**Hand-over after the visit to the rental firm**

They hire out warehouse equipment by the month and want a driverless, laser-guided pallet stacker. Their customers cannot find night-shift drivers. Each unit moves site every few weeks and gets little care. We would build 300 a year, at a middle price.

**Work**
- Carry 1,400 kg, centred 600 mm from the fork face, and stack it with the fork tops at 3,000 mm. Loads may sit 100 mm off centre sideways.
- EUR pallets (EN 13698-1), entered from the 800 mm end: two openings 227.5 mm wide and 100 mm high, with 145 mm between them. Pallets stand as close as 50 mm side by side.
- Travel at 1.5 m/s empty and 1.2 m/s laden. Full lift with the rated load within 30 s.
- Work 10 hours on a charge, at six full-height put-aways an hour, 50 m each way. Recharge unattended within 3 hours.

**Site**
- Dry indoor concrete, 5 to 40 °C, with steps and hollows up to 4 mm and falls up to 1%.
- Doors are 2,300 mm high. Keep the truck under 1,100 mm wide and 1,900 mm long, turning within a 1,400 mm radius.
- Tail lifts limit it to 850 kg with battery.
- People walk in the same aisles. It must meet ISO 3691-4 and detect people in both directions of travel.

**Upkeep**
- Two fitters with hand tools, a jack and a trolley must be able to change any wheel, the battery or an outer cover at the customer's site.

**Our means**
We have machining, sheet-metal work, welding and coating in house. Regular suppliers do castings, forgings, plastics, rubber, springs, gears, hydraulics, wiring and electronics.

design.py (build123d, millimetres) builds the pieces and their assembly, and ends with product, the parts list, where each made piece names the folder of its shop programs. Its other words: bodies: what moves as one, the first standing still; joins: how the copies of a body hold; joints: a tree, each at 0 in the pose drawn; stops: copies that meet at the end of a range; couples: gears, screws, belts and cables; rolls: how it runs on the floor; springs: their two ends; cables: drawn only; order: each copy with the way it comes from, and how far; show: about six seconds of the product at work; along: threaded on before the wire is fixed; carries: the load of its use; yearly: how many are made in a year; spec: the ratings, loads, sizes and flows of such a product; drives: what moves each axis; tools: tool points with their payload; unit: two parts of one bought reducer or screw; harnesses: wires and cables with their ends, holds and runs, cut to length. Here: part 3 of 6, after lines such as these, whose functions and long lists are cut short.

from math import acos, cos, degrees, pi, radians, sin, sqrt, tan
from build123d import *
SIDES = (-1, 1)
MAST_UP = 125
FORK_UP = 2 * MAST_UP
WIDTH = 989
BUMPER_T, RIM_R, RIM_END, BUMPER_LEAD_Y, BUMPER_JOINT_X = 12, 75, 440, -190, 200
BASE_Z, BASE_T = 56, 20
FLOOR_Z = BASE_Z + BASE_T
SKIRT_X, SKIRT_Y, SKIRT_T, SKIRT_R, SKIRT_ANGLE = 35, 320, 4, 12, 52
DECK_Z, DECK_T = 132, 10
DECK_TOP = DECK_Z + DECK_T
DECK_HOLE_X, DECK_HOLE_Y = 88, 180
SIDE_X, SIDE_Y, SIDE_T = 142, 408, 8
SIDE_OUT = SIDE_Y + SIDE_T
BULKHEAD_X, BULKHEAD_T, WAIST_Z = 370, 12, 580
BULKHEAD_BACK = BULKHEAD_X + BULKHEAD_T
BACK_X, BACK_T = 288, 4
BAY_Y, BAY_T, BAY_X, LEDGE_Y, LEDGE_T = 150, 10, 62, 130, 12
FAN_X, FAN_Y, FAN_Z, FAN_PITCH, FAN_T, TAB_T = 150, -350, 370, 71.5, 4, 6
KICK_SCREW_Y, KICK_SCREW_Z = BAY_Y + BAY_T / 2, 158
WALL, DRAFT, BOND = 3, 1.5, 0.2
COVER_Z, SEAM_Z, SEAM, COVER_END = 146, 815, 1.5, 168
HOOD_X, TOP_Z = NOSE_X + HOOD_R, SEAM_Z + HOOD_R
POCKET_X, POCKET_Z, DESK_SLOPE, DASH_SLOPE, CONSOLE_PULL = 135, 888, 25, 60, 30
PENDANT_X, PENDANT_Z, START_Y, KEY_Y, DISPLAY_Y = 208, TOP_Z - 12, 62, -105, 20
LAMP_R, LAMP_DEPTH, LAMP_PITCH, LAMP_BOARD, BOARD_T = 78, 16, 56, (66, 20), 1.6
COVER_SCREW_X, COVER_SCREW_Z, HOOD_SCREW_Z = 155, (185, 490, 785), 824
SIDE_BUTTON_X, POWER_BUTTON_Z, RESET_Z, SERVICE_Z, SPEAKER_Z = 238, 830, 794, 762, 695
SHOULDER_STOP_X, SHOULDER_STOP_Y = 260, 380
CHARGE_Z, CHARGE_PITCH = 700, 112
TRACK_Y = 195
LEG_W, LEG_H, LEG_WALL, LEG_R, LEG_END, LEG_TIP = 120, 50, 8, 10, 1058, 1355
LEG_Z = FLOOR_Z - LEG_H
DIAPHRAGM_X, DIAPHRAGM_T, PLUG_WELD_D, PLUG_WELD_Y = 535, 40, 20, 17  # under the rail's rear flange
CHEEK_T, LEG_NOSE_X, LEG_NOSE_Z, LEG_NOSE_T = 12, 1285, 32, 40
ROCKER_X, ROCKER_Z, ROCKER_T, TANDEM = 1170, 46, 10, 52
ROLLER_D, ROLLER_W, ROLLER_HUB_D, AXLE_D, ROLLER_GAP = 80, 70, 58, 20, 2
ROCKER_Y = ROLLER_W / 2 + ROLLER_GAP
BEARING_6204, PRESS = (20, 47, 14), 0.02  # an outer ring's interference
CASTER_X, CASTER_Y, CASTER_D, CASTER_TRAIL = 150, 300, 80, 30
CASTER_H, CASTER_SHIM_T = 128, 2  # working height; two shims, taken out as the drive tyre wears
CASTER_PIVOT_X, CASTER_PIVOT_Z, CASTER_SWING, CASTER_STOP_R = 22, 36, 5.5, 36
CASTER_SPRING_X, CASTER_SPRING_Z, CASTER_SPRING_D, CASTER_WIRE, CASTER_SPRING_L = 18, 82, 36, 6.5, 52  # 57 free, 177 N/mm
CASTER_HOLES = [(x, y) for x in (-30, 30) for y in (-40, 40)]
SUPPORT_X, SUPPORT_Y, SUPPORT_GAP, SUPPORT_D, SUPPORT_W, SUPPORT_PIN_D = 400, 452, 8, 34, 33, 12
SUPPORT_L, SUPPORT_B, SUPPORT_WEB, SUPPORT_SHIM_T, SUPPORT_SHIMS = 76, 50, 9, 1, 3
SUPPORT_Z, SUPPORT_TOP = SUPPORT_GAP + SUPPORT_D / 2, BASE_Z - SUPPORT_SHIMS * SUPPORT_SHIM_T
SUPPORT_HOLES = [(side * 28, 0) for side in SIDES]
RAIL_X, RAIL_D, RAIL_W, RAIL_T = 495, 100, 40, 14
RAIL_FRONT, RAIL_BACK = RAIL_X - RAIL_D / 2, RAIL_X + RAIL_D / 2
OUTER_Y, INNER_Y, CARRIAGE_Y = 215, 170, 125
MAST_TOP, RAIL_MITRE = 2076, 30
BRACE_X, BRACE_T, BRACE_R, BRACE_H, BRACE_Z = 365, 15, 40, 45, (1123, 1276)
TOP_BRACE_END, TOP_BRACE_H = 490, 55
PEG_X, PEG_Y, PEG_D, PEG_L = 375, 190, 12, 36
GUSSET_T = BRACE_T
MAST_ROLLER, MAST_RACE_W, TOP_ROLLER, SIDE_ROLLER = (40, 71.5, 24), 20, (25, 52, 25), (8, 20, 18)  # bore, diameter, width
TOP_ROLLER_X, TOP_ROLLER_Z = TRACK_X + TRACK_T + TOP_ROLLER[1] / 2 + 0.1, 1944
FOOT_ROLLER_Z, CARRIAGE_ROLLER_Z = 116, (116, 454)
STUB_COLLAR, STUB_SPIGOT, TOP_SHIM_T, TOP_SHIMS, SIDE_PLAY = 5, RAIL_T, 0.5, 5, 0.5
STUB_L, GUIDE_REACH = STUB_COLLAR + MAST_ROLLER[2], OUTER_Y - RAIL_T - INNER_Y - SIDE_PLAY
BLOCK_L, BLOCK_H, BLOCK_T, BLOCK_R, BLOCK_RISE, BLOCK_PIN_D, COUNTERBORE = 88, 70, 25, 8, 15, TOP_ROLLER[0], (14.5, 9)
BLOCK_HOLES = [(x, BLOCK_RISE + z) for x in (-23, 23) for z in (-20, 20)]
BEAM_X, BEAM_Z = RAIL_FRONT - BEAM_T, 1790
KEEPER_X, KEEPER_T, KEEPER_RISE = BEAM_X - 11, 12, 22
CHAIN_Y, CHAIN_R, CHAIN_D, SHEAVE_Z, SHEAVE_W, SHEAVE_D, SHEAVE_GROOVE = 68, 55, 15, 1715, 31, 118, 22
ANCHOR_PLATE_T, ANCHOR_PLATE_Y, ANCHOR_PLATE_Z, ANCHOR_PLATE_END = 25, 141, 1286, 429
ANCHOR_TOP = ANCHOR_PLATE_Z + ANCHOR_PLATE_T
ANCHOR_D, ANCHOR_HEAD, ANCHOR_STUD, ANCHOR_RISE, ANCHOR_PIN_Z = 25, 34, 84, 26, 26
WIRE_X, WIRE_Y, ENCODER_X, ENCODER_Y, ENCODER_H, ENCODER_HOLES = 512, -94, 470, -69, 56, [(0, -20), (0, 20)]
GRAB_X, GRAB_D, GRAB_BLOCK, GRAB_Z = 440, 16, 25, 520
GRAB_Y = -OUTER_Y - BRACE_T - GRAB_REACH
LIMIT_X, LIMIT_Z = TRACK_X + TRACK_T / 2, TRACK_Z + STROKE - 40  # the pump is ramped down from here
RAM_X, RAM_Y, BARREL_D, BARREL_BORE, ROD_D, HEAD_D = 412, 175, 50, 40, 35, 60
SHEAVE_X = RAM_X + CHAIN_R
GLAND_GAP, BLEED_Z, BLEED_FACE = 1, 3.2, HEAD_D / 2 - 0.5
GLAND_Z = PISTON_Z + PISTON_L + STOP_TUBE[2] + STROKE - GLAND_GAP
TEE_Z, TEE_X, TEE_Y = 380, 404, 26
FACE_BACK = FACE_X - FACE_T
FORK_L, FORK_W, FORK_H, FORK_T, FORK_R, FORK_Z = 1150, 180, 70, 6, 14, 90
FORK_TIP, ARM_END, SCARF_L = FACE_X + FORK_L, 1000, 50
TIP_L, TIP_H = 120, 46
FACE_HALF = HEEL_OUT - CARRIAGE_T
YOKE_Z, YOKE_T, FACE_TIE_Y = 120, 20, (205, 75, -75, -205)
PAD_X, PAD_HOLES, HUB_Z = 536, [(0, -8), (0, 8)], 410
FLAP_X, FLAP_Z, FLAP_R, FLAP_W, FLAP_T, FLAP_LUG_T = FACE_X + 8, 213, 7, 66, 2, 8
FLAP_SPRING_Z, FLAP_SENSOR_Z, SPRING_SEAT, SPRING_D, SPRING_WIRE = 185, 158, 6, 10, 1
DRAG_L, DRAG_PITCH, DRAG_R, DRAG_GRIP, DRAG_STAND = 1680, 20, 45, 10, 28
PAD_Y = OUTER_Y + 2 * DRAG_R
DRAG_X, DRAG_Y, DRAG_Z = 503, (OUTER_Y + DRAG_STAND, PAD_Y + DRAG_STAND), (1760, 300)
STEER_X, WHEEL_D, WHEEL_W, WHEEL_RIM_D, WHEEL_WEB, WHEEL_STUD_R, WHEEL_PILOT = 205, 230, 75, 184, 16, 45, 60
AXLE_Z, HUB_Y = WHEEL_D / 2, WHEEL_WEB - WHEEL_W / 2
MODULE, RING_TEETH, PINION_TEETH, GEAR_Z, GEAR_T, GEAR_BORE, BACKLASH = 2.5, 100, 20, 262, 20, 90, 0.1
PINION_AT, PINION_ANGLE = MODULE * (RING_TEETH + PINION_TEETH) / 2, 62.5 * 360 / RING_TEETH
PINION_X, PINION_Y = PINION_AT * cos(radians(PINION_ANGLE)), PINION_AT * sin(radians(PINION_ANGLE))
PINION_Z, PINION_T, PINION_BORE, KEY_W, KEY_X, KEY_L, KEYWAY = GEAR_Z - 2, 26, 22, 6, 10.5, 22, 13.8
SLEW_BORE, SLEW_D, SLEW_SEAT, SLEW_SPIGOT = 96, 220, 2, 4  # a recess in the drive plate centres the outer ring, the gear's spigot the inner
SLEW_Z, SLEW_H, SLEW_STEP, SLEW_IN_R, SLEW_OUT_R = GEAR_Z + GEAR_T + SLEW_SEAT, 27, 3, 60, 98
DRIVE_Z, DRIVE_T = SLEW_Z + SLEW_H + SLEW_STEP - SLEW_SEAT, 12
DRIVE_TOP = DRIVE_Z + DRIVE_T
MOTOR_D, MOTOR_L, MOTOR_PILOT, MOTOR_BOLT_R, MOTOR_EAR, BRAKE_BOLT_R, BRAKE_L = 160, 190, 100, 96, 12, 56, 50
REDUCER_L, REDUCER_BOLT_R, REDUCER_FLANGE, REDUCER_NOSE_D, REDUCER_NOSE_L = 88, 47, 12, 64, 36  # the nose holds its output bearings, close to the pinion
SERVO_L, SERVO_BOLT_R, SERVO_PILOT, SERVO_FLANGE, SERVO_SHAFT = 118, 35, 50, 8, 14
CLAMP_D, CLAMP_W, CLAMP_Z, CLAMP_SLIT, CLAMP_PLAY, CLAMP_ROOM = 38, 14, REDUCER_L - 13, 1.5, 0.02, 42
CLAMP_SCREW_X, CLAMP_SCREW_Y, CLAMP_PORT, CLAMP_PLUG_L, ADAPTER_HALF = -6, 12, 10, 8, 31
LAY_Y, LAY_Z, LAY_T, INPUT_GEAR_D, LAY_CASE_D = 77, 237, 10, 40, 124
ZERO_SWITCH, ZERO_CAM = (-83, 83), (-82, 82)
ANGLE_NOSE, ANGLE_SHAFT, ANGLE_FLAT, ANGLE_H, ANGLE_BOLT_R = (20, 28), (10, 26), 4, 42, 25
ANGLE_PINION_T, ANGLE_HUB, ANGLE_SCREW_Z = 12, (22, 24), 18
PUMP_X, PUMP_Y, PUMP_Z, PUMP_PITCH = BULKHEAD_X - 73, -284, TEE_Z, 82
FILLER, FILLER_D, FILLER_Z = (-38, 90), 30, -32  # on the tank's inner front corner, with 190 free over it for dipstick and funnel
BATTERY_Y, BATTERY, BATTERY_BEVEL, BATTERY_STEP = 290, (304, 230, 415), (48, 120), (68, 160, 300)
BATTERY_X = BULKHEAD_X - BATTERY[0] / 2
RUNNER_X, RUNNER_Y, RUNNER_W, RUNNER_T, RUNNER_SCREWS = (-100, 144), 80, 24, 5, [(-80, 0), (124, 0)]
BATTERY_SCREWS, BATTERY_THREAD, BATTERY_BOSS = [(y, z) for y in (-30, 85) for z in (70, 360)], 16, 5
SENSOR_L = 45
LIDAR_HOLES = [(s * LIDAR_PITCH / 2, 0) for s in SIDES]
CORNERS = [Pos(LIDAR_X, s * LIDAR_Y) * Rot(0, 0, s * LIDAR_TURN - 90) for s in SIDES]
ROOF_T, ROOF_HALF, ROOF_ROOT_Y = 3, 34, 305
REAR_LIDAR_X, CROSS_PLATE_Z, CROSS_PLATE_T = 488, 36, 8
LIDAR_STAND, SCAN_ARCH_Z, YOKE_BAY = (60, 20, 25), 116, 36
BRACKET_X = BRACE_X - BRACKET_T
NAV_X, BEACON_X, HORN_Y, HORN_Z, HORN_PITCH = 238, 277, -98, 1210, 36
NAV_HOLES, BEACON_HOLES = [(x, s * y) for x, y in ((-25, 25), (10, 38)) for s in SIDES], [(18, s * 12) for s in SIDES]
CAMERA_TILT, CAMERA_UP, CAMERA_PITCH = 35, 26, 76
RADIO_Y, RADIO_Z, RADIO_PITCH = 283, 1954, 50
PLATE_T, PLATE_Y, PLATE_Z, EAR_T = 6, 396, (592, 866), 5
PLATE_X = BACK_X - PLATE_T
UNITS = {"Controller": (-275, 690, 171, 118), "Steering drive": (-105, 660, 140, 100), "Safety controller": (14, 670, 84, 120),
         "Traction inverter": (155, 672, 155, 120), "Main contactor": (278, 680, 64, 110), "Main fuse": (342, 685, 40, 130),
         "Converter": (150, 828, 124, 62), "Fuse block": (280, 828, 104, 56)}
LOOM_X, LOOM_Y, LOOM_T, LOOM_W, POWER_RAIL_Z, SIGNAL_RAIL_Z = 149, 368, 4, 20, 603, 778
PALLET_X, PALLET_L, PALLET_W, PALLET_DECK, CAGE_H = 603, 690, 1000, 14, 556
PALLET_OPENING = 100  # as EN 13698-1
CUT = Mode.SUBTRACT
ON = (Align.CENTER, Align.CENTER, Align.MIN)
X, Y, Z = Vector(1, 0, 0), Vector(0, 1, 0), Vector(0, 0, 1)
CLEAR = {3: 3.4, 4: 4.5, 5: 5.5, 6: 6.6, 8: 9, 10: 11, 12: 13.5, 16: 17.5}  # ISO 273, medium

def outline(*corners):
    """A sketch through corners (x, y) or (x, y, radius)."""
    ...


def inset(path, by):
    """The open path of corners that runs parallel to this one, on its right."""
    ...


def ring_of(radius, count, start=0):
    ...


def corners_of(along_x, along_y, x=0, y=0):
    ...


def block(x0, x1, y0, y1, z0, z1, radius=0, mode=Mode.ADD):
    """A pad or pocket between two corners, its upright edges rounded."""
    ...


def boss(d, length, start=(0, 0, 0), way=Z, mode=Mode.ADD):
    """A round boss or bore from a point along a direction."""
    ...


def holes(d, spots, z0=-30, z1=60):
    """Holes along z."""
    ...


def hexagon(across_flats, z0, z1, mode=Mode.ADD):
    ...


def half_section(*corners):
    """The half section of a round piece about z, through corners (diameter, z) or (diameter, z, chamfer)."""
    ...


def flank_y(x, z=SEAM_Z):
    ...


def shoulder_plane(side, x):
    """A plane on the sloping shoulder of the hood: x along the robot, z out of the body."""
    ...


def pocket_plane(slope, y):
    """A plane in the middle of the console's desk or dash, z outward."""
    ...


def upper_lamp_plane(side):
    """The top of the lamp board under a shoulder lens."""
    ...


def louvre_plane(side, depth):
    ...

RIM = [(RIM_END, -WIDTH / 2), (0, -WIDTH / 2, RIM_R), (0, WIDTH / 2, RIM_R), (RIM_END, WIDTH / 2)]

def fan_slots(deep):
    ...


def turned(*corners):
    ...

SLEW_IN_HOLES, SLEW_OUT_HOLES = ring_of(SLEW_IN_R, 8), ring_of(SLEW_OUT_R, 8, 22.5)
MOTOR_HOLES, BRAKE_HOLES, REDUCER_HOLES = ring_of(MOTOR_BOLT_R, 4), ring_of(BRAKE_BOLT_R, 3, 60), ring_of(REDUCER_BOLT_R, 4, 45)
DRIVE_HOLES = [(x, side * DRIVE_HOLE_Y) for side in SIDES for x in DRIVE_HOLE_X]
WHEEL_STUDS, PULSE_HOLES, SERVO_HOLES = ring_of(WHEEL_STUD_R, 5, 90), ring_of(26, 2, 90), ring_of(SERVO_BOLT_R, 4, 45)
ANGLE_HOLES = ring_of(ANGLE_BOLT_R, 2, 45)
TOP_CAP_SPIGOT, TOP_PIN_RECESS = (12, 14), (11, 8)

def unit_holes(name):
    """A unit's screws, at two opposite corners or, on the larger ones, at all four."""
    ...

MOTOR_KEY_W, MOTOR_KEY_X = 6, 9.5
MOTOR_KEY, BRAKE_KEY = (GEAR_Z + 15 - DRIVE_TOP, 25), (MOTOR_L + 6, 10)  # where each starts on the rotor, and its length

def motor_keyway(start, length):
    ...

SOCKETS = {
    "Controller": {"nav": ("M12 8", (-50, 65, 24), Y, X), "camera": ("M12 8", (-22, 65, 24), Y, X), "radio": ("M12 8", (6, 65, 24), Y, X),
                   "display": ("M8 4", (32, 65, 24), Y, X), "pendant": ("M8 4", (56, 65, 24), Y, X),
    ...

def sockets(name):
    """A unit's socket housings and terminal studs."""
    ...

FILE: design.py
def make_unit(name, deep, fins=0):
    """A boxed unit on its base flange, for the electrical plate."""
    _, _, wide, high = UNITS[name]
    with BuildPart() as unit:
        block(-wide / 2, wide / 2, -high / 2, high / 2, 0, deep, 3)
        chamfer(unit.edges().group_by(Axis.Z)[-1], 2)
        with Locations(*[(x, y, EAR_T) for x, y in unit_holes(name)]):
            Box(16, 16, deep, align=ON, mode=CUT)
        if fins:
            with Locations((0, 0, EAR_T)), GridLocations(wide, 7, 2, fins):
                Box(12, 4, deep, align=ON, mode=CUT)
        holes(CLEAR[4], unit_holes(name))
        sockets(name)
    return unit.part


def make_battery():
    x, y, high = BATTERY[0] / 2, BATTERY[1] / 2, BATTERY[2]
    (bevel_x, bevel_y), (step_x, step_y, step_z) = BATTERY_BEVEL, BATTERY_STEP
    with BuildPart() as battery:
        extrude(outline((-x, -y, 8), (x - BATTERY_BOSS, -y, 8), (x - BATTERY_BOSS, y, 8), (bevel_x - x, y, 8), (-x, y - bevel_y, 8)), high)
        chamfer(battery.edges().group_by(Axis.Z)[-1], 3)
        block(-x, step_x - x, y - step_y, y, step_z, high, mode=CUT)  # for the two plugs
        block(-x, 60 - x, -50, y - 25, 75, 150, mode=CUT)  # handle, and room for the cover's lamp
        boss(14, 75, (10 - x, -20, 75))
        for screw in BATTERY_SCREWS:
            boss(24, BATTERY_BOSS, (x, *screw), -X)
            boss(8, BATTERY_THREAD, (x, *screw), -X, CUT)
        sockets("Battery")
    return battery.part


def make_charge_contacts():
    with BuildPart() as contacts:
        block(-28, 28, -64, 64, 0, 5, 6)
        block(-20, 20, -44, 44, -18, 0, 4)
        for side in SIDES:
            block(-22, 22, side * 8, side * 44, 5, 8, 3)
        holes(CLEAR[4], [(0, side * CHARGE_PITCH / 2) for side in SIDES])
        sockets("Charge contacts")
    return contacts.part


def make_gearbox():
    """A helical pair under the flange, and a spiral bevel pair beside the wheel."""
    with BuildPart() as case:
        boss(200, 18, (0, 0, GEAR_Z), -Z)
        boss(GEAR_BORE - 0.1, 8, (0, 0, GEAR_Z))
        block(-48, 48, -48, LAY_Y + 42, LAY_Z - 3, GEAR_Z - 6, 46)
        boss(LAY_CASE_D, GEAR_Z - LAY_Z - 3, (0, LAY_Y, LAY_Z - 3))
        boss(68, LAY_Z - AXLE_Z, (0, LAY_Y, AXLE_Z))
        boss(150, 72, (0, 41, AXLE_Z), Y)
        boss(124, 6, (0, 113, AXLE_Z), Y)
        boss(108, 50, (0, HUB_Y + 12.5, AXLE_Z), Y)
        for x, z in ring_of(68, 8, 22.5):
            boss(10, 5, (x, 113, AXLE_Z + z), Y)
        boss(45.1, 100, (0, HUB_Y + 12.5, AXLE_Z), Y, CUT)
        boss(120.2, 16.2, (0, 49.9, AXLE_Z), Y, CUT)
        holes(30.1, [(0, 0)], LAY_Z, GEAR_Z + 8)
        holes(22.4, [(0, LAY_Y)], AXLE_Z + 34.9, LAY_Z)
        for d, y in ((INPUT_GEAR_D, 0), (2 * LAY_Y - INPUT_GEAR_D, LAY_Y)):
            holes(d + 0.2, [(0, y)], LAY_Z - 0.1, LAY_Z + LAY_T + 0.1)
        holes(8, SLEW_IN_HOLES, GEAR_Z - 16, GEAR_Z)
    return case.part


def make_gearbox_output():
    with BuildPart() as shaft:
        revolve(half_section((0, 12), (WHEEL_PILOT - 0.1, 12, 1), (WHEEL_PILOT - 0.1, 0), (116, 0), (116, -12), (45, -12), (45, HUB_Y - 50), (120, HUB_Y - 50),
                             (120, HUB_Y - 66, 10), (45, HUB_Y - 66), (45, -110), (0, -110)).faces(), Axis.Z)
        for x, y in WHEEL_STUDS:
            boss(12, 30, (x, y, 0))
    return shaft.part


def make_gearbox_input():
    low = LAY_Z - GEAR_Z
    with BuildPart() as shaft:
        revolve(half_section((0, low), (INPUT_GEAR_D, low), (INPUT_GEAR_D, low + LAY_T), (30, low + LAY_T), (30, 42, 1), (20, 42, 1), (20, 10), (0, 10)).faces(), Axis.Z)
        motor_keyway(12, 30)
    return shaft.part


def make_gearbox_layshaft():
    tip, wheel = AXLE_Z + 35 - LAY_Z, 2 * LAY_Y - INPUT_GEAR_D - 0.2
    return turned((0, tip), (21.8, tip, 3), (21.8, 0), (wheel, 0), (wheel, LAY_T), (0, LAY_T))


def make_slew_inner():
    with BuildPart() as ring:
        revolve(half_section((SLEW_BORE, 0, 1), (156, 0), (156, 10), (166, 15), (156, 20), (156, SLEW_H), (SLEW_BORE, SLEW_H, 1)).faces(), Axis.Z)
        with Locations(*[(x, y, SLEW_H) for x, y in SLEW_IN_HOLES]):
            CounterBoreHole(CLEAR[8] / 2, COUNTERBORE[0] / 2, COUNTERBORE[1], SLEW_H)
    return ring.part


def make_slew_outer():
    top = SLEW_H + SLEW_STEP
    with BuildPart() as ring:
        revolve(half_section((156.2, SLEW_STEP), (SLEW_D - 0.05, SLEW_STEP, 1), (SLEW_D - 0.05, top, 0.5), (156.2, top), (156.2, 20), (166.2, 15), (156.2, 10)).faces(), Axis.Z)
        holes(8, SLEW_OUT_HOLES)
    return ring.part


def make_drive_motor():
    with BuildPart() as motor:
        revolve(half_section((20.2, -6), (MOTOR_PILOT - 0.1, -6, 1), (MOTOR_PILOT - 0.1, 0), (MOTOR_D, 0), (MOTOR_D, 35), (MOTOR_D - 8, 35), (MOTOR_D - 8, MOTOR_L - 60),
                             (MOTOR_D, MOTOR_L - 60), (MOTOR_D, MOTOR_L, 5), (20.2, MOTOR_L), (20.2, MOTOR_L - 29.8), (86, MOTOR_L - 29.8), (86, 29.8), (20.2, 29.8)).faces(), Axis.Z)
        with BuildSketch():
            with PolarLocations(MOTOR_BOLT_R - 10, 4):
                SlotOverall(44, 24)
        extrude(amount=MOTOR_EAR)
        block(-40, -18, 60, 164, 135, 165)
        holes(CLEAR[8], MOTOR_HOLES, 0, MOTOR_EAR)
        holes(6, BRAKE_HOLES, MOTOR_L - 14, MOTOR_L)
        sockets("Drive motor")
    return motor.part


def make_drive_rotor():
    low, top = GEAR_Z + 12 - DRIVE_TOP, MOTOR_L + BRAKE_L
    with BuildPart() as rotor:
        revolve(half_section((0, low), (20, low, 1), (20, 30), (85, 30), (85, MOTOR_L - 30), (20, MOTOR_L - 30), (20, top - 10, 1), (8, top - 10),
                             (8, top + 16, 0.5), (0, top + 16)).faces(), Axis.Z)
        motor_keyway(*MOTOR_KEY)
        motor_keyway(*BRAKE_KEY)
    return rotor.part


def make_brake_disc():
    with BuildPart() as disc:
        boss(96, BRAKE_KEY[1])
        holes(20, [(0, 0)])
        motor_keyway(0, BRAKE_KEY[1])
    return disc.part


def make_brake():
    with BuildPart() as brake:
        revolve(half_section((44, 0), (130, 0), (130, 6), (124, 6), (124, 16), (130, 16), (130, BRAKE_L, 2), (22, BRAKE_L), (22, 16.2), (98, 16.2), (98, 5.8), (44, 5.8)).faces(), Axis.Z)
        holes(CLEAR[6], BRAKE_HOLES)
        holes(4, PULSE_HOLES, BRAKE_L - 8)
    return brake.part


def make_motor_encoder():
    with BuildPart() as encoder:
        boss(40, 22)
        block(-6, 6, -32, 32, 0, EAR_T, 5)
        holes(8.4, [(0, 0)], 0, 18)
        holes(30.2, [(0, 0)], 5.9, 14.1)
        holes(CLEAR[4], PULSE_HOLES)
    return encoder.part


def make_reducer():
    seat = 4 - REDUCER_NOSE_L
    with BuildPart() as case:
        block(-41, 41, -41, 41, 0, REDUCER_FLANGE, 6)
        revolve(half_section((0, -REDUCER_NOSE_L), (REDUCER_NOSE_D - 0.05, -REDUCER_NOSE_L, 1), (REDUCER_NOSE_D - 0.05, 0), (80, 0), (80, REDUCER_L - 28, 2),
                             (0, REDUCER_L - 28)).faces(), Axis.Z)
        block(-ADAPTER_HALF, ADAPTER_HALF, -ADAPTER_HALF, ADAPTER_HALF, REDUCER_L - 28, REDUCER_L, 6)
        for d, z0, z1 in ((30.1, -REDUCER_NOSE_L, seat), (44.2, seat - 0.1, 40.1), (24.1, 40, REDUCER_L), (32.1, 45.9, 56.1),
                          (CLAMP_ROOM, CLAMP_Z - CLAMP_W / 2 - 3, REDUCER_L), (SERVO_PILOT, REDUCER_L - 4, REDUCER_L)):
            holes(d, [(0, 0)], z0, z1)
        boss(CLAMP_PORT, ADAPTER_HALF, (0, CLAMP_SCREW_Y, CLAMP_Z), -X, CUT)
        holes(CLEAR[6], REDUCER_HOLES, 0, REDUCER_FLANGE)
        holes(5, SERVO_HOLES, REDUCER_L - 12, REDUCER_L)
    return case.part


REDUCER_TIP = PINION_Z + 0.5 - DRIVE_TOP


def make_reducer_output():
    shoulder, seat = PINION_Z + PINION_T - DRIVE_TOP, 4 - REDUCER_NOSE_L
    key = shoulder - (PINION_T + KEY_L) / 2
    with BuildPart() as shaft:
        revolve(half_section((0, REDUCER_TIP + 19), (8, REDUCER_TIP + 19), (8, REDUCER_TIP), (PINION_BORE, REDUCER_TIP, 0.5), (PINION_BORE, shoulder), (30, shoulder),
                             (30, seat), (44, seat), (44, 40), (0, 40)).faces(), Axis.Z)
        block(KEY_X - KEY_W / 2, KEYWAY, -KEY_W / 2, KEY_W / 2, key, key + KEY_L, mode=CUT)
    return shaft.part


def make_reducer_input():  # bore 14 F7: the servo's shaft slides in, and a screw across the slit grips it
    low, top, floor, bore = CLAMP_Z - CLAMP_W / 2, CLAMP_Z + CLAMP_W / 2, REDUCER_L - 31, SERVO_SHAFT + CLAMP_PLAY
    seat = (CLAMP_SCREW_X, CLAMP_SCREW_Y, CLAMP_Z)
    with BuildPart() as hub:
        revolve(half_section((0, 40.2), (24, 40.2), (24, 46), (32, 46), (32, 56), (24, 56), (24, low), (CLAMP_D, low), (CLAMP_D, top, 0.5),
                             (bore, top, 0.5), (bore, floor), (0, floor)).faces(), Axis.Z)
        block(-CLAMP_SLIT / 2, CLAMP_SLIT / 2, 0, CLAMP_D, low, top, mode=CUT)
        block(-CLAMP_D, CLAMP_D, 0, CLAMP_D, low - CLAMP_SLIT, low, mode=CUT)  # frees the jaws from the shaft below
        boss(10, CLAMP_D, seat, -X, CUT)
        boss(CLEAR[5], -CLAMP_SCREW_X, seat, X, CUT)
        boss(5, CLAMP_D, seat, X, CUT)
    return hub.part


def make_reducer_plug():  # DIN 908, M10 x 1
    with BuildPart() as plug:
        revolve(half_section((0, -CLAMP_PLUG_L), (CLAMP_PORT, -CLAMP_PLUG_L, 0.6), (CLAMP_PORT, 0), (14, 0), (14, 3, 0.3), (0, 3)).faces(), Axis.Z)
        hexagon(5, -2, 3, CUT)
    return plug.part


def make_steering_servo():  # flange 60, pilot 50, shaft 14
    with BuildPart() as servo:
        block(-30, 30, -30, 30, 0, SERVO_L, 3)
        with Locations(*[(x, y, SERVO_FLANGE) for x, y in corners_of(52, 52)]):
            Box(15, 15, SERVO_L, align=ON, mode=CUT)
        boss(SERVO_PILOT - 0.1, 3, way=-Z)
        holes(SERVO_SHAFT + 0.1, [(0, 0)], -3, 100)
        holes(31, [(0, 0)], 14.9, 85.1)
        holes(CLEAR[5], SERVO_HOLES)
    return servo.part


def make_servo_rotor():
    return turned((0, -30), (SERVO_SHAFT, -30, 0.5), (SERVO_SHAFT, 15), (30, 15), (30, 85), (SERVO_SHAFT, 85), (SERVO_SHAFT, 98), (0, 98))


def make_steering_encoder():
    d, long = ANGLE_NOSE
    with BuildPart() as encoder:
        revolve(half_section((0, -long), (d - 0.05, -long, 1), (d - 0.05, 0), (36, 0), (36, ANGLE_H, 2), (0, ANGLE_H)).faces(), Axis.Z)
        with BuildSketch():
            SlotCenterToCenter(2 * ANGLE_BOLT_R, 12, rotation=45)
        extrude(amount=EAR_T)
        holes(ANGLE_SHAFT[0] + 0.1, [(0, 0)], -long, 4)
        holes(22.1, [(0, 0)], 3.9, 12.1)
        holes(CLEAR[4], ANGLE_HOLES)
    return encoder.part


def make_steering_encoder_shaft():
    d, nose = ANGLE_SHAFT[0] - 0.02, -ANGLE_NOSE[1]
    tip = nose - ANGLE_SHAFT[1]
    with BuildPart() as shaft:
        revolve(half_section((0, tip), (d, tip, 0.5), (d, 4), (22, 4), (22, 12), (0, 12)).faces(), Axis.Z)
        block(-d, -ANGLE_FLAT, -d, d, tip, nose - 3, mode=CUT)
    return shaft.part


def make_caster_plate():
    with BuildPart() as plate:
        block(-41, 41, -51, 51, -6, 0, 9)
        revolve(half_section((0, -6), (70, -6), (70, -13), (20, -13), (20, -22.2), (34, -22.2), (34, -25), (0, -25)).faces(), Axis.Z)
        holes(CLEAR[8], CASTER_HOLES)
    return plate.part


def make_caster_fork():
    crown, wall = CASTER_H - 22.1, CASTER_SPRING_X + CASTER_SPRING_L
    with BuildPart() as fork:
        extrude(Plane.XZ * outline((-24, crown + 6), (wall + 5, crown + 6, 6), (wall + 5, 60), (34, 22, 14), (6, 22, 14)), 31, both=True)
        block(-80, wall, -26.2, 26.2, 0, crown, mode=CUT)
        with BuildSketch(Plane.XZ):  # its ends stop the arm
            SlotArc(Edge.make_circle(CASTER_STOP_R, Plane((CASTER_PIVOT_X, CASTER_PIVOT_Z)), 90 - CASTER_SWING, 90 + CASTER_SWING), 10.1)
        extrude(amount=31, both=True, mode=CUT)
        boss(72, 9, (0, 0, crown))
        holes(20.1, [(0, 0)], crown, CASTER_H)
        boss(12, 66, (CASTER_PIVOT_X, -33, CASTER_PIVOT_Z), Y)
        boss(CASTER_SPRING_D - 2 * CASTER_WIRE - 1, 5, (wall, 0, CASTER_SPRING_Z), -X)
    return fork.part


def make_caster_arm():
    axle, top = CASTER_D / 2, CASTER_SPRING_Z + CASTER_SPRING_D / 2
    with BuildPart() as arm:
        extrude(Plane.XZ * outline((-CASTER_TRAIL - 13, axle - 13, 12), (35, 23, 12), (31, 82, 8), (CASTER_SPRING_X, top), (12, top), (-CASTER_TRAIL - 13, axle + 10, 12)),
                26, both=True)
        block(-80, 80, -21, 21, 0, top, mode=CUT)
        block(12, CASTER_SPRING_X, -21, 21, 58, top)
        boss(CASTER_SPRING_D - 2 * CASTER_WIRE - 2, 4, (CASTER_SPRING_X, 0, CASTER_SPRING_Z), X)
        boss(12.1, 52, (CASTER_PIVOT_X, -26, CASTER_PIVOT_Z), Y, CUT)
        boss(12, 58, (-CASTER_TRAIL, -29, axle), Y)
        for side in SIDES:
            boss(10, 6, (CASTER_PIVOT_X, side * 26, CASTER_PIVOT_Z + CASTER_STOP_R), Y * side)
    return arm.part


def make_caster_wheel():
    return turned((12.1, -20.8), (30, -20.8), (36, -12), (54, -12), (60, -20), (CASTER_D, -20, 4), (CASTER_D, 20, 4), (60, 20), (54, 12), (36, 12), (30, 20.8), (12.1, 20.8))

def make_valve_block():
    back = BULKHEAD_X - PUMP_X
    with BuildPart() as valves:
        block(-62, back, -62, 62, -19, 19, 3)
        boss(20, 22, (-62, -25, 0), -X)
        block(-122, -80, -43, -7, -18, 18, 4)  # coil of the proportional lowering valve
        boss(16, 10, (-40, -62, 0), -Y)
        block(-58, -22, -108, -72, -18, 18, 4)  # coil of the holding valve
        boss(19, 30, (-62, 28, 0), -X)  # relief valve
        boss(20, 26, (38, 62, 0), Y)  # G3/8 port with its adapter
        for side in SIDES:
            boss(10, 18, (back, side * PUMP_PITCH / 2, 0), -X, CUT)
        sockets("Valve block")
    return valves.part


def make_oil_tank():
    with BuildPart() as tank:
        block(-67.5, 67.5, -120, 120, -234, -50, 14)
        fillet(tank.edges().filter_by(Plane.XY), 10)
        boss(120, 31, (0, 0, -50))
        boss(FILLER_D, FILLER_Z + 50, (*FILLER, -50))
        block(-64.5, 64.5, -117, 117, -227, -57, 14, CUT)
        holes(100, [(0, 0)], -60, -19)
        holes(FILLER_D - 6, [FILLER], -60, FILLER_Z)
    return tank.part


def make_filler_cap():  # with breather and dipstick
    return turned((0, -100), (4, -100), (4, 0), (FILLER_D, 0), (FILLER_D, -12), (FILLER_D + 8, -12), (FILLER_D + 8, 10, 2), (0, 10))


def make_gear_pump():
    with BuildPart() as pump:
        block(-34, 34, -30, 30, -105, -19, 10)
        boss(16, 95, (0, 12, -105), -Z)
        boss(60, 18, (0, 12, -200), -Z)  # strainer
    return pump.part


def make_pump_motor():
    with BuildPart() as motor:
        revolve(half_section((0, 19), (112, 19), (112, 150), (114, 150), (114, 189, 8), (0, 189)).faces(), Axis.Z)
        block(-62, -30, -14, 56, 135, 162)
        sockets("Pump motor")
    return motor.part


def make_burst_valve():
    with BuildPart() as valve:
        hexagon(22, 0, 12)
        boss(16, 38, (0, 0, -12))
        holes(7, [(0, 0)])
    return valve.part


def make_tee():
    out = TEE_X - BULKHEAD_BACK
    with BuildPart() as tee:
        hexagon(24, 0, 8)
        boss(16, out + 36, (0, 0, -36))
        block(-TEE_Y - 10, TEE_Y + 10, -10, 10, out - 10, out + 10, 4)
        for side in SIDES:
            boss(16, 36, (side * TEE_Y, 0, out), -Y)
            boss(7, 36, (side * TEE_Y, 0, out), -Y, CUT)
        boss(8, 2 * TEE_Y + 10, (-TEE_Y - 5, 0, out), X, CUT)
        holes(7, [(0, 0)], -36, out)
    return tee.part


def make_elbow():
    with BuildPart() as elbow:
        hexagon(22, 0, 14)
        block(-9, 9, -9, 9, 14, 34, 3)
        boss(16, 30, (0, 0, 24), X)
        holes(16, [(0, 0)], 0, 12)
        holes(8, [(0, 0)], 0, 29)
        boss(7, 30, (0, 0, 24), X, CUT)
    return elbow.part


def make_fan():
    with BuildPart() as fan:
        block(-40, 40, -40, 40, 0, 25, 4)
        holes(76, [(0, 0)])
        boss(32, 25)
        with PolarLocations(27, 7), Locations((0, 0, 12)):
            Box(25, 16, 1.5, rotation=(40, 0, 0))
        holes(CLEAR[4], corners_of(FAN_PITCH, FAN_PITCH))
        sockets("Fan")
    return fan.part


def make_fan_guard():
    with BuildPart() as guard:
        block(-40, 40, -40, 40, 0, 1, 4)
        fan_slots(1)
        holes(CLEAR[4], corners_of(FAN_PITCH, FAN_PITCH))
    return guard.part


def make_bumper():
    with BuildPart() as edge:
        extrude(outline(*RIM), BASE_T)
        fillet([e for e in edge.edges().filter_by(Plane.XY) if e.center().X < RIM_END - 1], 6)
        extrude(outline(*inset(RIM, BUMPER_T - 0.1)), BASE_T, mode=CUT)
        for side in SIDES:  # the seams of its end pieces
            block(BUMPER_JOINT_X, BUMPER_JOINT_X + SEAM, side * (WIDTH / 2 - BUMPER_T + 3), side * WIDTH / 2, 0, BASE_T, mode=CUT)
        block(7, 14, BUMPER_LEAD_Y - 6, BUMPER_LEAD_Y + 6, BASE_T, BASE_T + 8)
    return edge.part


def make_lidar():  # it scans 34 over its foot
    with BuildPart() as lidar:
        block(-30, 30, -30, 30, 0, 20, 22)
        revolve(half_section((0, 20), (50, 20), (56, 48), (0, 48)).faces(), Axis.Z)
        block(-12, 12, -29, 0, 20, 48, 2)  # the spine, in the blind quarter
        block(-30, 30, -30, 30, 48, 65, 22)
        chamfer(lidar.edges().group_by(Axis.Z)[-1], 2)
        boss(8, 1, (0, 30, 10), Y)  # status lamp
        holes(4, LIDAR_HOLES, 0, 10)
    return lidar.part


def make_navigation_lidar():
    with BuildPart() as lidar:
        revolve(half_section((0, 0), (100, 0, 2), (100, 58, 2), (92, 58), (86, 86), (90, 86), (90, 102, 8), (0, 102)).faces(), Axis.Z)
        holes(5, NAV_HOLES, 0, 10)
        sockets("Navigation lidar")
    return lidar.part


def make_beacon():
    with BuildPart() as beacon:
        revolve(half_section((0, 0), (56, 0), (56, 30), (52, 30), (52, 36), (58, 36), (58, 70, 3), (34, 70), (34, 100, 5), (0, 100)).faces(), Axis.Z)
        holes(4, BEACON_HOLES, 0, 10)
        sockets("Beacon")
    return beacon.part


def make_horn():
    with BuildPart() as horn:
        revolve(half_section((0, 0), (60, 0), (60, 30, 2), (50, 30), (48, 27), (0, 27)).faces(), Axis.Z)
        with Locations((0, 0, 20)), PolarLocations(16, 10):  # grille
            Box(13, 4, 7, align=ON, mode=CUT)
        holes(4, [(0, side * HORN_PITCH / 2) for side in SIDES], 0, 10)
    return horn.part


def make_camera():
    with BuildPart() as camera:
        block(-32, 32, -15, 15, 0, 30, 7)
        block(-43, 43, -6, 6, 0, EAR_T + 1, 3)
        holes(12, [(-19, 0), (0, 0), (19, 0)], 28)
        holes(CLEAR[4], [(side * CAMERA_PITCH / 2, 0) for side in SIDES])
    return camera.part


def make_radio():
    with BuildPart() as radio:
        block(-43, 43, -39, 39, 0, 25, 4)
        for side in SIDES:
            boss(28, 10, (18, side * 19, 25))
        boss(10, 12, (-22, 39, 12), Y)
        holes(6, [(-10, side * RADIO_PITCH / 2) for side in SIDES], 0, 12)
        sockets("Radio")
    return radio.part


def make_height_encoder():
    x, y = WIRE_X - ENCODER_X, WIRE_Y - ENCODER_Y
    with BuildPart() as encoder:
        block(-30, 30, -32, 32, 0, 44, 8)
        block(0, x + 7, y - 7, y + 7, 14, 44, 2)  # deflection pulley
        boss(10, ENCODER_H - 44, (x, y, 44))
        holes(5, ENCODER_HOLES, 0, 10)
    return encoder.part


def make_wire_clip():
    with BuildPart() as clip:
        hexagon(10, 0, 12)
        boss(6, 10, way=-Z)
    return clip.part


def make_barrel_sensor(d):
    return turned((0, 0), (d, 0, 0.5), (d, SENSOR_L, 0.5), (0, SENSOR_L))


def make_sensor_hub():
    with BuildPart() as hub:
        block(-16, 44, -25, 25, 0, 46, 4)
        with Locations((0, -8, 46), (0, 8, 46)):
            CounterBoreHole(CLEAR[5] / 2, 5.5, 34, 46)
        sockets("Sensor hub")
    return hub.part


def make_chain_bracket():
    reach, high = PAD_X - DRAG_X, DRAG_STAND
    with BuildPart() as bracket:
        block(-8, reach + 9, -14, 14, 0, 4, 3)
        block(reach - 9, reach + 9, -DRAG_GRIP, DRAG_GRIP, 4, high + 9)
        boss(5.2, 2 * DRAG_GRIP, (reach, -DRAG_GRIP, high), Y, CUT)
        holes(CLEAR[5], PAD_HOLES)
    return bracket.part


DRAG_TOPS = (DRAG_Z[0] - DRAG_GRIP, DRAG_Z[1] + FORK_UP - DRAG_GRIP)
DRAG_BEND_Z = (sum(DRAG_TOPS) + pi * DRAG_R - DRAG_L) / 2


def make_energy_chain():
    with BuildSketch() as link:
        with Locations((0, DRAG_R)):
            Rectangle(18, 14)
            Rectangle(12, 9, mode=CUT)
    with BuildPart() as chain:
        revolve(link.sketch, Axis((0, 0, 0), -X), 180)
        for side, top in zip(SIDES, DRAG_TOPS):
            extrude(Pos(0, (side - 1) * DRAG_R) * link.sketch, top - DRAG_BEND_Z)
            with Locations(*[(0, side * DRAG_R, z) for z in range(DRAG_PITCH // 2, int(top - DRAG_BEND_Z) - DRAG_GRIP, DRAG_PITCH)]):
                Box(12, 14, DRAG_PITCH / 2, mode=CUT)
    return chain.part


def make_panel_part(name, d, *front):
    """A button or socket with a threaded barrel; front is its profile above the panel."""
    deep = SOCKETS[name]["plug"][1][2] + 6
    with BuildPart() as part:
        revolve(half_section((0, deep), (d, deep, 1), (d, 0), *front).faces(), Axis.Z)
        sockets(name)
        if name == "Key switch":
            block(-2, 2, -10, 10, 10, 26, 1.5)
    return part.part


def make_stop_knob():
    return turned((0, 0), (18, 0), (18, 3), (32, 3), (32, 9), (26, 13), (0, 14))


def make_display():
    with BuildPart() as display:
        block(-66, 66, -24, 24, 0, 3, 4)
        block(-58, 58, -18, 18, 2.4, 3, mode=CUT)
        block(-60, 60, -19, 19, -18, 0)
        sockets("Display")
    return display.part


def make_speaker():
    with BuildPart() as speaker:
        revolve(half_section((44, 0), (54, 0), (54, 4), (30, 10), (30, 18), (0, 18), (0, 6), (20, 6)).faces(), Axis.Z)
        sockets("Speaker")
    return speaker.part


# ---------------------------------------------------------------- The load

def make_pallet():
    under = -PALLET_OPENING
    with BuildPart() as pallet:
        block(-PALLET_L / 2, PALLET_L / 2, -PALLET_W / 2, PALLET_W / 2, under, PALLET_DECK, 12)
        for side in SIDES:
            block(-PALLET_L, PALLET_L, side * 70, side * 385, under, 0, mode=CUT)
            block(side * 55, side * 260, -PALLET_W, PALLET_W, under + 18, -4, mode=CUT)
    return pallet.part


def make_cage():
    post, wire, sill = 36, 5, 45
    x, y = (PALLET_L - post) / 2, (PALLET_W - post) / 2
    with BuildPart() as cage:
        block(-x - 10, x + 10, -y - 10, y + 10, 8, sill)
        block(-x + 7, x - 7, -y + 7, y - 7, 11, sill, mode=CUT)
        block(-x - 7, x + 7, -y - 7, y + 7, CAGE_H / 2 + 12, CAGE_H / 2 + 26)
        block(-x + 7, x - 7, -y + 7, y - 7, sill, CAGE_H, mode=CUT)
        with Locations(*corners_of(2 * x, 2 * y)):
            Box(post, post, CAGE_H + 5, align=ON)
        for plane, half, bars in ((Plane.XZ.offset(y), x, 12), (Plane.XZ.offset(-y), x, 12), (Plane.YZ.offset(x), y, 17), (Plane.YZ.offset(-x), y, 17)):
            rows, across = 7, (2 * half - post) / bars
            up = (CAGE_H - sill - 10) / rows
            mesh = Wire.make_rect(across - wire, up - wire)
            wall = Face(Wire.make_rect(2 * half, CAGE_H - sill), [mesh.moved(spot) for spot in GridLocations(across, up, bars, rows).local_locations])
            extrude(plane * Pos(0, (CAGE_H + sill) / 2) * wall, wire, clean=False)
    return cage.part


# ---------------------------------------------------------------- Where the copies stand; of a pair, the near one (-y) comes first

FLIP = Rot(180, 0, 0)


def aim(at, way, x=None):
    return Location(Plane(at, x_dir=x, z_dir=way))


def across(x, y=0, z=0):
    """Across the robot, the piece's z toward the forks."""
    return aim((x, y, z), X, Y)


def facing(x, y, z):
    """Across the robot, the piece's z toward the nose."""
    return aim((x, y, z), -X, -Y)


def outward(side, x, y, z):
    return aim((x, side * y, z), Y * side, X * -side)


def flanks(y, thickness, x=0, z=0):
    """A plate on each side, its inner face at y."""
    return [aim((x, face, z), -Y, X) for face in (-y, y + thickness)]


def on(bases, spots=((0, 0),), z=0, turn=Location()):
    return [base * Pos(x, y, z) * turn for base in bases for x, y in spots]


def unit_place(name):
    return facing(PLATE_X, *UNITS[name][:2])


MAST, CARRIAGE = Pos(0, 0, MAST_UP), Pos(0, 0, FORK_UP)
TRACKS = [s * TRACK_Y for s in SIDES]
BLOCKS = [outward(s, TOP_ROLLER_X, OUTER_Y, TOP_ROLLER_Z) for s in SIDES]
TOP_ROLLERS = on(BLOCKS, z=-RAIL_T - TOP_SHIMS * TOP_SHIM_T, turn=FLIP)
STUBS = [*[MAST * outward(s, RAIL_X, INNER_Y, FOOT_ROLLER_Z) for s in SIDES],
         *[CARRIAGE * outward(s, RAIL_X, CARRIAGE_Y, z) for s in SIDES for z in CARRIAGE_ROLLER_Z]]
SIDE_ROLLERS = on(STUBS, z=GUIDE_REACH - SIDE_ROLLER[1] / 2)
ROLLERS = [aim((ROCKER_X + s * TANDEM, y - ROLLER_W / 2, ROLLER_D / 2), Y) for y in TRACKS for s in SIDES]
ROLLER_BEARINGS = [r * Pos(0, 0, z) for r in ROLLERS for z in (0, ROLLER_W - BEARING_6204[2])]
CASTERS = [Pos(CASTER_X, s * CASTER_Y, CASTER_H) for s in SIDES]
SUPPORTS = [Pos(SUPPORT_X, s * SUPPORT_Y, SUPPORT_TOP) for s in SIDES]
RUNNERS = [Pos(BATTERY_X, BATTERY_Y + s * RUNNER_Y, DECK_TOP) for s in SIDES]
DRIVE, WHEEL = Pos(STEER_X, 0, DRIVE_TOP), aim((STEER_X, -WHEEL_W / 2, AXLE_Z), Y, X)
STEERING, MESHED = DRIVE * Pos(PINION_X, PINION_Y), Rot(0, 0, PINION_ANGLE - 180)
PINION = STEERING * MESHED * Pos(0, 0, PINION_Z - DRIVE_TOP)
ANGLE = DRIVE * Pos(PINION_X, -PINION_Y)
ANGLE_MESHED = ANGLE * MESHED.inverse()
ANGLE_PINION = ANGLE_MESHED * Pos(0, 0, -ANGLE_NOSE[1] - ANGLE_SHAFT[1])
RAMS = [Pos(RAM_X, s * RAM_Y, 0) * Rot(0, 0, 90 + 90 * s) for s in SIDES]
BLEEDERS = [r * aim((0, BLEED_FACE, GLAND_Z + BLEED_Z), Y) for r in RAMS]
PUMP = Pos(PUMP_X, PUMP_Y, PUMP_Z)
SHEAVES = [MAST * outward(s, SHEAVE_X, CHAIN_Y, SHEAVE_Z) for s in SIDES]
ANCHORS = [*[Pos(RAM_X, s * CHAIN_Y, ANCHOR_TOP) for s in SIDES], *[CARRIAGE * Pos(SHEAVE_X + CHAIN_R, s * CHAIN_Y, YOKE_Z + YOKE_T) for s in SIDES]]
ANCHOR_PINS = [a * aim((0, -s * ANCHOR_D / 2, ANCHOR_RISE + ANCHOR_PIN_Z), Y * s, -X) for a, s in zip(ANCHORS, 2 * SIDES)]
ANCHOR_NUTS = on(ANCHORS[:2], z=-ANCHOR_PLATE_T, turn=FLIP) + on(ANCHORS[2:], z=-YOKE_T, turn=FLIP)
KEEPERS = [MAST * Pos(KEEPER_X, s * CHAIN_Y, BEAM_Z) for s in SIDES]
HEIGHT_ENCODER = Pos(ENCODER_X, ENCODER_Y, CROSS_PLATE_Z + CROSS_PLATE_T)
TIPS = [CARRIAGE * Pos(FORK_TIP - TIP_L, y, FORK_Z - FORK_T - TIP_H) for y in TRACKS]
FLAP, HUB = CARRIAGE * Pos(FLAP_X, 0, FLAP_Z), CARRIAGE * outward(1, PAD_X, PAD_Y, HUB_Z)
DRAG_ENDS = [aim((2 * DRAG_X - PAD_X, OUTER_Y, DRAG_Z[0]), Y, X), CARRIAGE * outward(1, PAD_X, PAD_Y, DRAG_Z[1])]
SWITCHES = [DRIVE * Pos(*ZERO_SWITCH), outward(1, LIMIT_X, OUTER_Y, LIMIT_Z), CARRIAGE * facing(FACE_BACK, 0, FLAP_SENSOR_Z)]
REAR_STAND = Pos(REAR_LIDAR_X, 0, CROSS_PLATE_Z + CROSS_PLATE_T) * Rot(0, 0, -90)
LIDARS = on(CORNERS, z=FLOOR_Z) + on([REAR_STAND], z=LIDAR_STAND[2])
CAMERA = facing(BRACKET_X, 0, BRACE_Z[0] + 3) * Rot(CAMERA_TILT, 0, 0) * Pos(0, CAMERA_UP, 0)
LOOM_RAILS = [facing(PLATE_X, 0, z) for z in (POWER_RAIL_Z, SIGNAL_RAIL_Z)]
LAMPS = on([*[Location(louvre_plane(s, LAMP_DEPTH)) for s in SIDES], *[Location(upper_lamp_plane(s)) for s in SIDES]], z=-BOARD_T)
COVER_SEAT_Y, HOOD_SEAT_Y = flank_y(COVER_SCREW_X + 4), flank_y(COVER_SCREW_X + 4, HOOD_SCREW_Z - 2)
STOPS = [Location(plane) for plane in (shoulder_plane(-1, SHOULDER_STOP_X), pocket_plane(DESK_SLOPE, 0), shoulder_plane(1, SHOULDER_STOP_X))]
KEY_SWITCH, POWER_BUTTON = Location(pocket_plane(DASH_SLOPE, KEY_Y)), outward(-1, SIDE_BUTTON_X, SIDE_OUT + WALL, POWER_BUTTON_Z)
BUTTONS = [*[Location(pocket_plane(DESK_SLOPE, s * START_Y)) for s in SIDES], outward(-1, SIDE_BUTTON_X, SIDE_OUT + WALL, RESET_Z)]
PANEL_SOCKETS = [Pos(PENDANT_X, 0, PENDANT_Z), outward(-1, SIDE_BUTTON_X, SIDE_OUT + WALL, SERVICE_Z)]
# Tie mounts: the copy that carries each, its place, the way it faces, and the cable's direction
MOUNTS = {**{f"mast{k}": ("Far rail-1", (x, OUTER_Y, z), Y, Z) for k, (x, z) in enumerate(((474, 1030), (474, 1222), (474, 1420), (474, 1540), (455, 1725)))},
          **{f"rear{k}": ("Bulkhead-1", (BULKHEAD_BACK, -55, z), X, Z) for k, z in enumerate((250, 410))},
          **{f"face{k}": ("Face plate-1", (FACE_BACK, y, z + FORK_UP), -X, Z)
             for k, (y, z) in enumerate([*[(s * (FACE_HALF - 10), z) for s in SIDES for z in (380, 200)], (25, 405), (25, 240)])},
          **{f"wall{k}": ("Back wall-1", (BACK_X, y, z), -X, Y) for k, (y, z) in enumerate(((-205, 922), (-20, 922), (130, 897)))},
          **{f"bay{k}": (f"Bay wall-{k + 1}", (DECK_HOLE_X, s * (BAY_Y + BAY_T), 240), Y * s, Z) for k, s in enumerate(SIDES)},
          **{f"deck{k}": ("Deck-1", (SKIRT_X + 18, s * 270, DECK_Z), -Z, Y) for k, s in enumerate(SIDES)},
          **{f"console{k}": ("Console-1", (222, s * 70, TOP_Z - WALL), -Z, Y) for k, s in enumerate(SIDES)},
          **{f"hood{k}": ("Hood-1", (222, s * 205, TOP_Z - 2 * WALL), -Z, Y) for k, s in enumerate(SIDES)},
          "brace": ("Middle brace-1", (BRACE_X + BRACE_T, -20, BRACE_Z[0] + BRACE_H / 2), X, Z)}

PLACES = {
    # Chassis
    "Base plate": [Pos(0, 0, BASE_Z)],
    "Skirt": [Pos(0, 0, FLOOR_Z)],
    "Deck": [Pos(0, 0, DECK_Z)],
    "Scanner roof": [Pos(0, 0, DECK_TOP + ROOF_T) * Rot(180, 0, 0), Pos(0, 0, DECK_TOP)],
    "Kick strip": [across(BAY_X - SKIRT_T)],
    "Kick strip screw": [facing(BAY_X - SKIRT_T, s * KICK_SCREW_Y, KICK_SCREW_Z) for s in SIDES],
    "Bulkhead": [across(BULKHEAD_X)],
    "Side plate": flanks(SIDE_Y, SIDE_T),
    "Bay wall": flanks(BAY_Y, BAY_T),
    "Drive ledge": [Pos(STEER_X, 0, DRIVE_Z) * FLIP, Pos(STEER_X, 0, DRIVE_Z - LEDGE_T)],
    "Back wall": [Location()],
    "Hood ledge": [Pos(0, 0, TOP_Z - 2 * WALL - TAB_T)],
    "Mast gusset": flanks(OUTER_Y, GUSSET_T),
    "Leg": [Pos(BULKHEAD_BACK, y, LEG_Z + LEG_H / 2) for y in TRACKS],
    "Leg diaphragm": [across(DIAPHRAGM_X - DIAPHRAGM_T / 2, y, LEG_Z + LEG_H / 2) for y in TRACKS],
    "Leg cap": [across(LEG_END, y, LEG_Z + LEG_H / 2) for y in TRACKS],
    "Leg cheek": [Pos(0, y, 0) * p for y in TRACKS for p in flanks(LEG_W / 2 - CHEEK_T, CHEEK_T)],
    "Leg nose": [Pos(LEG_NOSE_X, y, LEG_NOSE_Z) for y in TRACKS],
    "Cross plate": [Pos(REAR_LIDAR_X, 0, CROSS_PLATE_Z)],
    # Outer mast
    "Near rail": [Pos(RAIL_X, -OUTER_Y, FLOOR_Z)],
    "Far rail": [Pos(RAIL_X, OUTER_Y, FLOOR_Z)],
    "Middle brace": [Pos(BRACE_X, 0, z) for z in BRACE_Z],
    "Brace peg": [Pos(PEG_X, s * PEG_Y, BRACE_Z[0] - PEG_L) for s in SIDES],
    "Top brace": [Pos(BRACE_X, 0, MAST_TOP - TOP_BRACE_H)],
    "Anchor plate": [Pos(0, 0, ANCHOR_PLATE_Z)],
    "Anchor rib": flanks(ANCHOR_PLATE_Y - GUSSET_T, GUSSET_T),
    "Grab block": [Pos(GRAB_X, GRAB_Y, z) for z in (GRAB_Z, *BRACE_Z)],
    "Grab rail": [Pos(GRAB_X, GRAB_Y + 0.25, GRAB_Z)],
    "Radio plate": [across(RAIL_FRONT, RADIO_Y, RADIO_Z)],
    "Roller block": BLOCKS,
    "Block pin": BLOCKS,
    "Block screw": on(BLOCKS, BLOCK_HOLES, BLOCK_T - COUNTERBORE[1]),
    "Top cap": on(TOP_ROLLERS, z=TOP_ROLLER[2]),
    "Top cap screw": on(BLOCKS, z=BLOCK_T - TOP_PIN_RECESS[1]),
    "Top roller shim": [r * Pos(0, 0, -(k + 1) * TOP_SHIM_T) for r in TOP_ROLLERS for k in range(TOP_SHIMS)],
    "Top roller race": TOP_ROLLERS,
    "Top roller": TOP_ROLLERS,
    # Load rollers and casters
    "Rocker": [Pos(0, y, 0) * p for y in TRACKS for p in flanks(ROCKER_Y, ROCKER_T, ROCKER_X, ROCKER_Z)],
    "Rocker pivot": [aim((ROCKER_X, y - LEG_W / 2, ROCKER_Z), Y) for y in TRACKS],
    "Pivot set screw": [Pos(ROCKER_X, y + s * (LEG_W - CHEEK_T) / 2, LEG_Z) * FLIP for y in TRACKS for s in SIDES],
    "Roller axle": on(ROLLERS, z=-ROLLER_GAP - ROCKER_T),
    "Axle set screw": [aim((ROCKER_X + e * (TANDEM + AXLE_D / 2 + 10), y + s * (ROCKER_Y + ROCKER_T / 2), ROLLER_D / 2), X * e) for y in TRACKS for s in SIDES for e in SIDES],
    "Roller spacer": [r * Pos(0, 0, z) for r in ROLLERS for z in (-ROLLER_GAP, ROLLER_W)],
    "Roller hub": ROLLERS,
    "Roller tyre": ROLLERS,
    "Roller bearing race": ROLLER_BEARINGS,
    "Roller bearing": ROLLER_BEARINGS,
    "Caster plate": CASTERS,
    "Caster fork": on(CASTERS, z=-CASTER_H),
    "Caster arm": on(CASTERS, z=-CASTER_H),
    "Caster spring": [aim((CASTER_X + CASTER_SPRING_X, s * CASTER_Y, CASTER_SPRING_Z), X) for s in SIDES],
    "Caster wheel": [aim((CASTER_X - CASTER_TRAIL, s * CASTER_Y, CASTER_D / 2), Y) for s in SIDES],
    "Caster shim": on(CASTERS, z=CASTER_SHIM_T) + CASTERS,
    "Caster screw": on(CASTERS, CASTER_HOLES, -6, FLIP),
    "Support bracket": SUPPORTS,
    "Support roller": [aim((SUPPORT_X, s * SUPPORT_Y - SUPPORT_W / 2, SUPPORT_Z), Y) for s in SIDES],
    "Support pin": [aim((SUPPORT_X, s * SUPPORT_Y - SUPPORT_B / 2, SUPPORT_Z), Y) for s in SIDES],
    "Support shim": [p * Pos(0, 0, k * SUPPORT_SHIM_T) for k in reversed(range(SUPPORT_SHIMS)) for p in SUPPORTS],
    "Support screw": on(SUPPORTS, SUPPORT_HOLES, FLOOR_Z - SUPPORT_TOP),
    # Drive and steering
    "Drive plate": [Pos(STEER_X, 0, DRIVE_Z)],
    "Drive plate washer": on([DRIVE], DRIVE_HOLES),
    "Drive plate screw": on([DRIVE], DRIVE_HOLES, 2),
    "Slew outer": [Pos(STEER_X, 0, SLEW_Z)],
    "Slew inner": [Pos(STEER_X, 0, SLEW_Z)],
    "Slew outer screw": on([DRIVE], SLEW_OUT_HOLES),
    "Slew inner screw": on([Pos(STEER_X, 0, SLEW_Z)], SLEW_IN_HOLES, SLEW_H - COUNTERBORE[1]),
    "Ring gear": [Pos(STEER_X, 0, GEAR_Z)],
    "Zero cam": on([Pos(STEER_X, 0, GEAR_Z + GEAR_T)], [ZERO_CAM]),
    "Gearbox": [Pos(STEER_X, 0, 0)],
    "Gearbox output": [aim((STEER_X, HUB_Y, AXLE_Z), -Y, -X)],
    "Gearbox layshaft": [Pos(STEER_X, LAY_Y, LAY_Z)],
    "Gearbox input": [Pos(STEER_X, 0, GEAR_Z)],
    "Wheel rim": [WHEEL],
    "Wheel tyre": [WHEEL],
    "Wheel nut": on([WHEEL], WHEEL_STUDS, 0, FLIP),
    "Drive motor": [DRIVE],
    "Drive rotor": [DRIVE],
    "Motor key": [DRIVE * Pos(MOTOR_KEY_X, 0, MOTOR_KEY[0])],
    "Brake key": [DRIVE * Pos(MOTOR_KEY_X, 0, BRAKE_KEY[0])],
    "Motor screw": on([DRIVE], MOTOR_HOLES, MOTOR_EAR),
    "Brake": on([DRIVE], z=MOTOR_L),
    "Brake disc": on([DRIVE], z=MOTOR_L + 6),
    "Brake screw": on([DRIVE], BRAKE_HOLES, MOTOR_L + BRAKE_L),
    "Motor encoder": on([DRIVE], z=MOTOR_L + BRAKE_L),
    "Encoder disc": on([DRIVE], z=MOTOR_L + BRAKE_L + 6),
    "Encoder screw": on([DRIVE], PULSE_HOLES, MOTOR_L + BRAKE_L + EAR_T),
    "Reducer": [STEERING],
    "Reducer output": [STEERING * MESHED],
    "Reducer input": [STEERING],
    "Reducer screw": on([STEERING], REDUCER_HOLES, REDUCER_FLANGE),
    "Pinion": [PINION],
    "Pinion key": [PINION * Pos(KEY_X, 0, (PINION_T - KEY_L) / 2)],
    "Pinion washer": [PINION * FLIP],
    "Pinion screw": on([PINION], z=-4, turn=FLIP),
    "Steering servo": on([STEERING], z=REDUCER_L),
    "Servo rotor": on([STEERING], z=REDUCER_L),
    "Servo screw": on([STEERING], SERVO_HOLES, REDUCER_L + SERVO_FLANGE),
    "Reducer clamp screw": [STEERING * aim((CLAMP_SCREW_X, CLAMP_SCREW_Y, CLAMP_Z), -X)],
    "Reducer plug": [STEERING * aim((-ADAPTER_HALF, CLAMP_SCREW_Y, CLAMP_Z), -X)],
    "Steering encoder": [ANGLE],
    "Steering encoder shaft": [ANGLE_MESHED],
    "Steering encoder screw": on([ANGLE], ANGLE_HOLES, EAR_T),
    "Encoder pinion": [ANGLE_PINION],
    "Encoder set screw": [ANGLE_PINION * aim((-ANGLE_FLAT - 6, 0, ANGLE_SCREW_Z), -X)],
    # Rams
    "Ram foot": on(RAMS, z=FLOOR_Z),
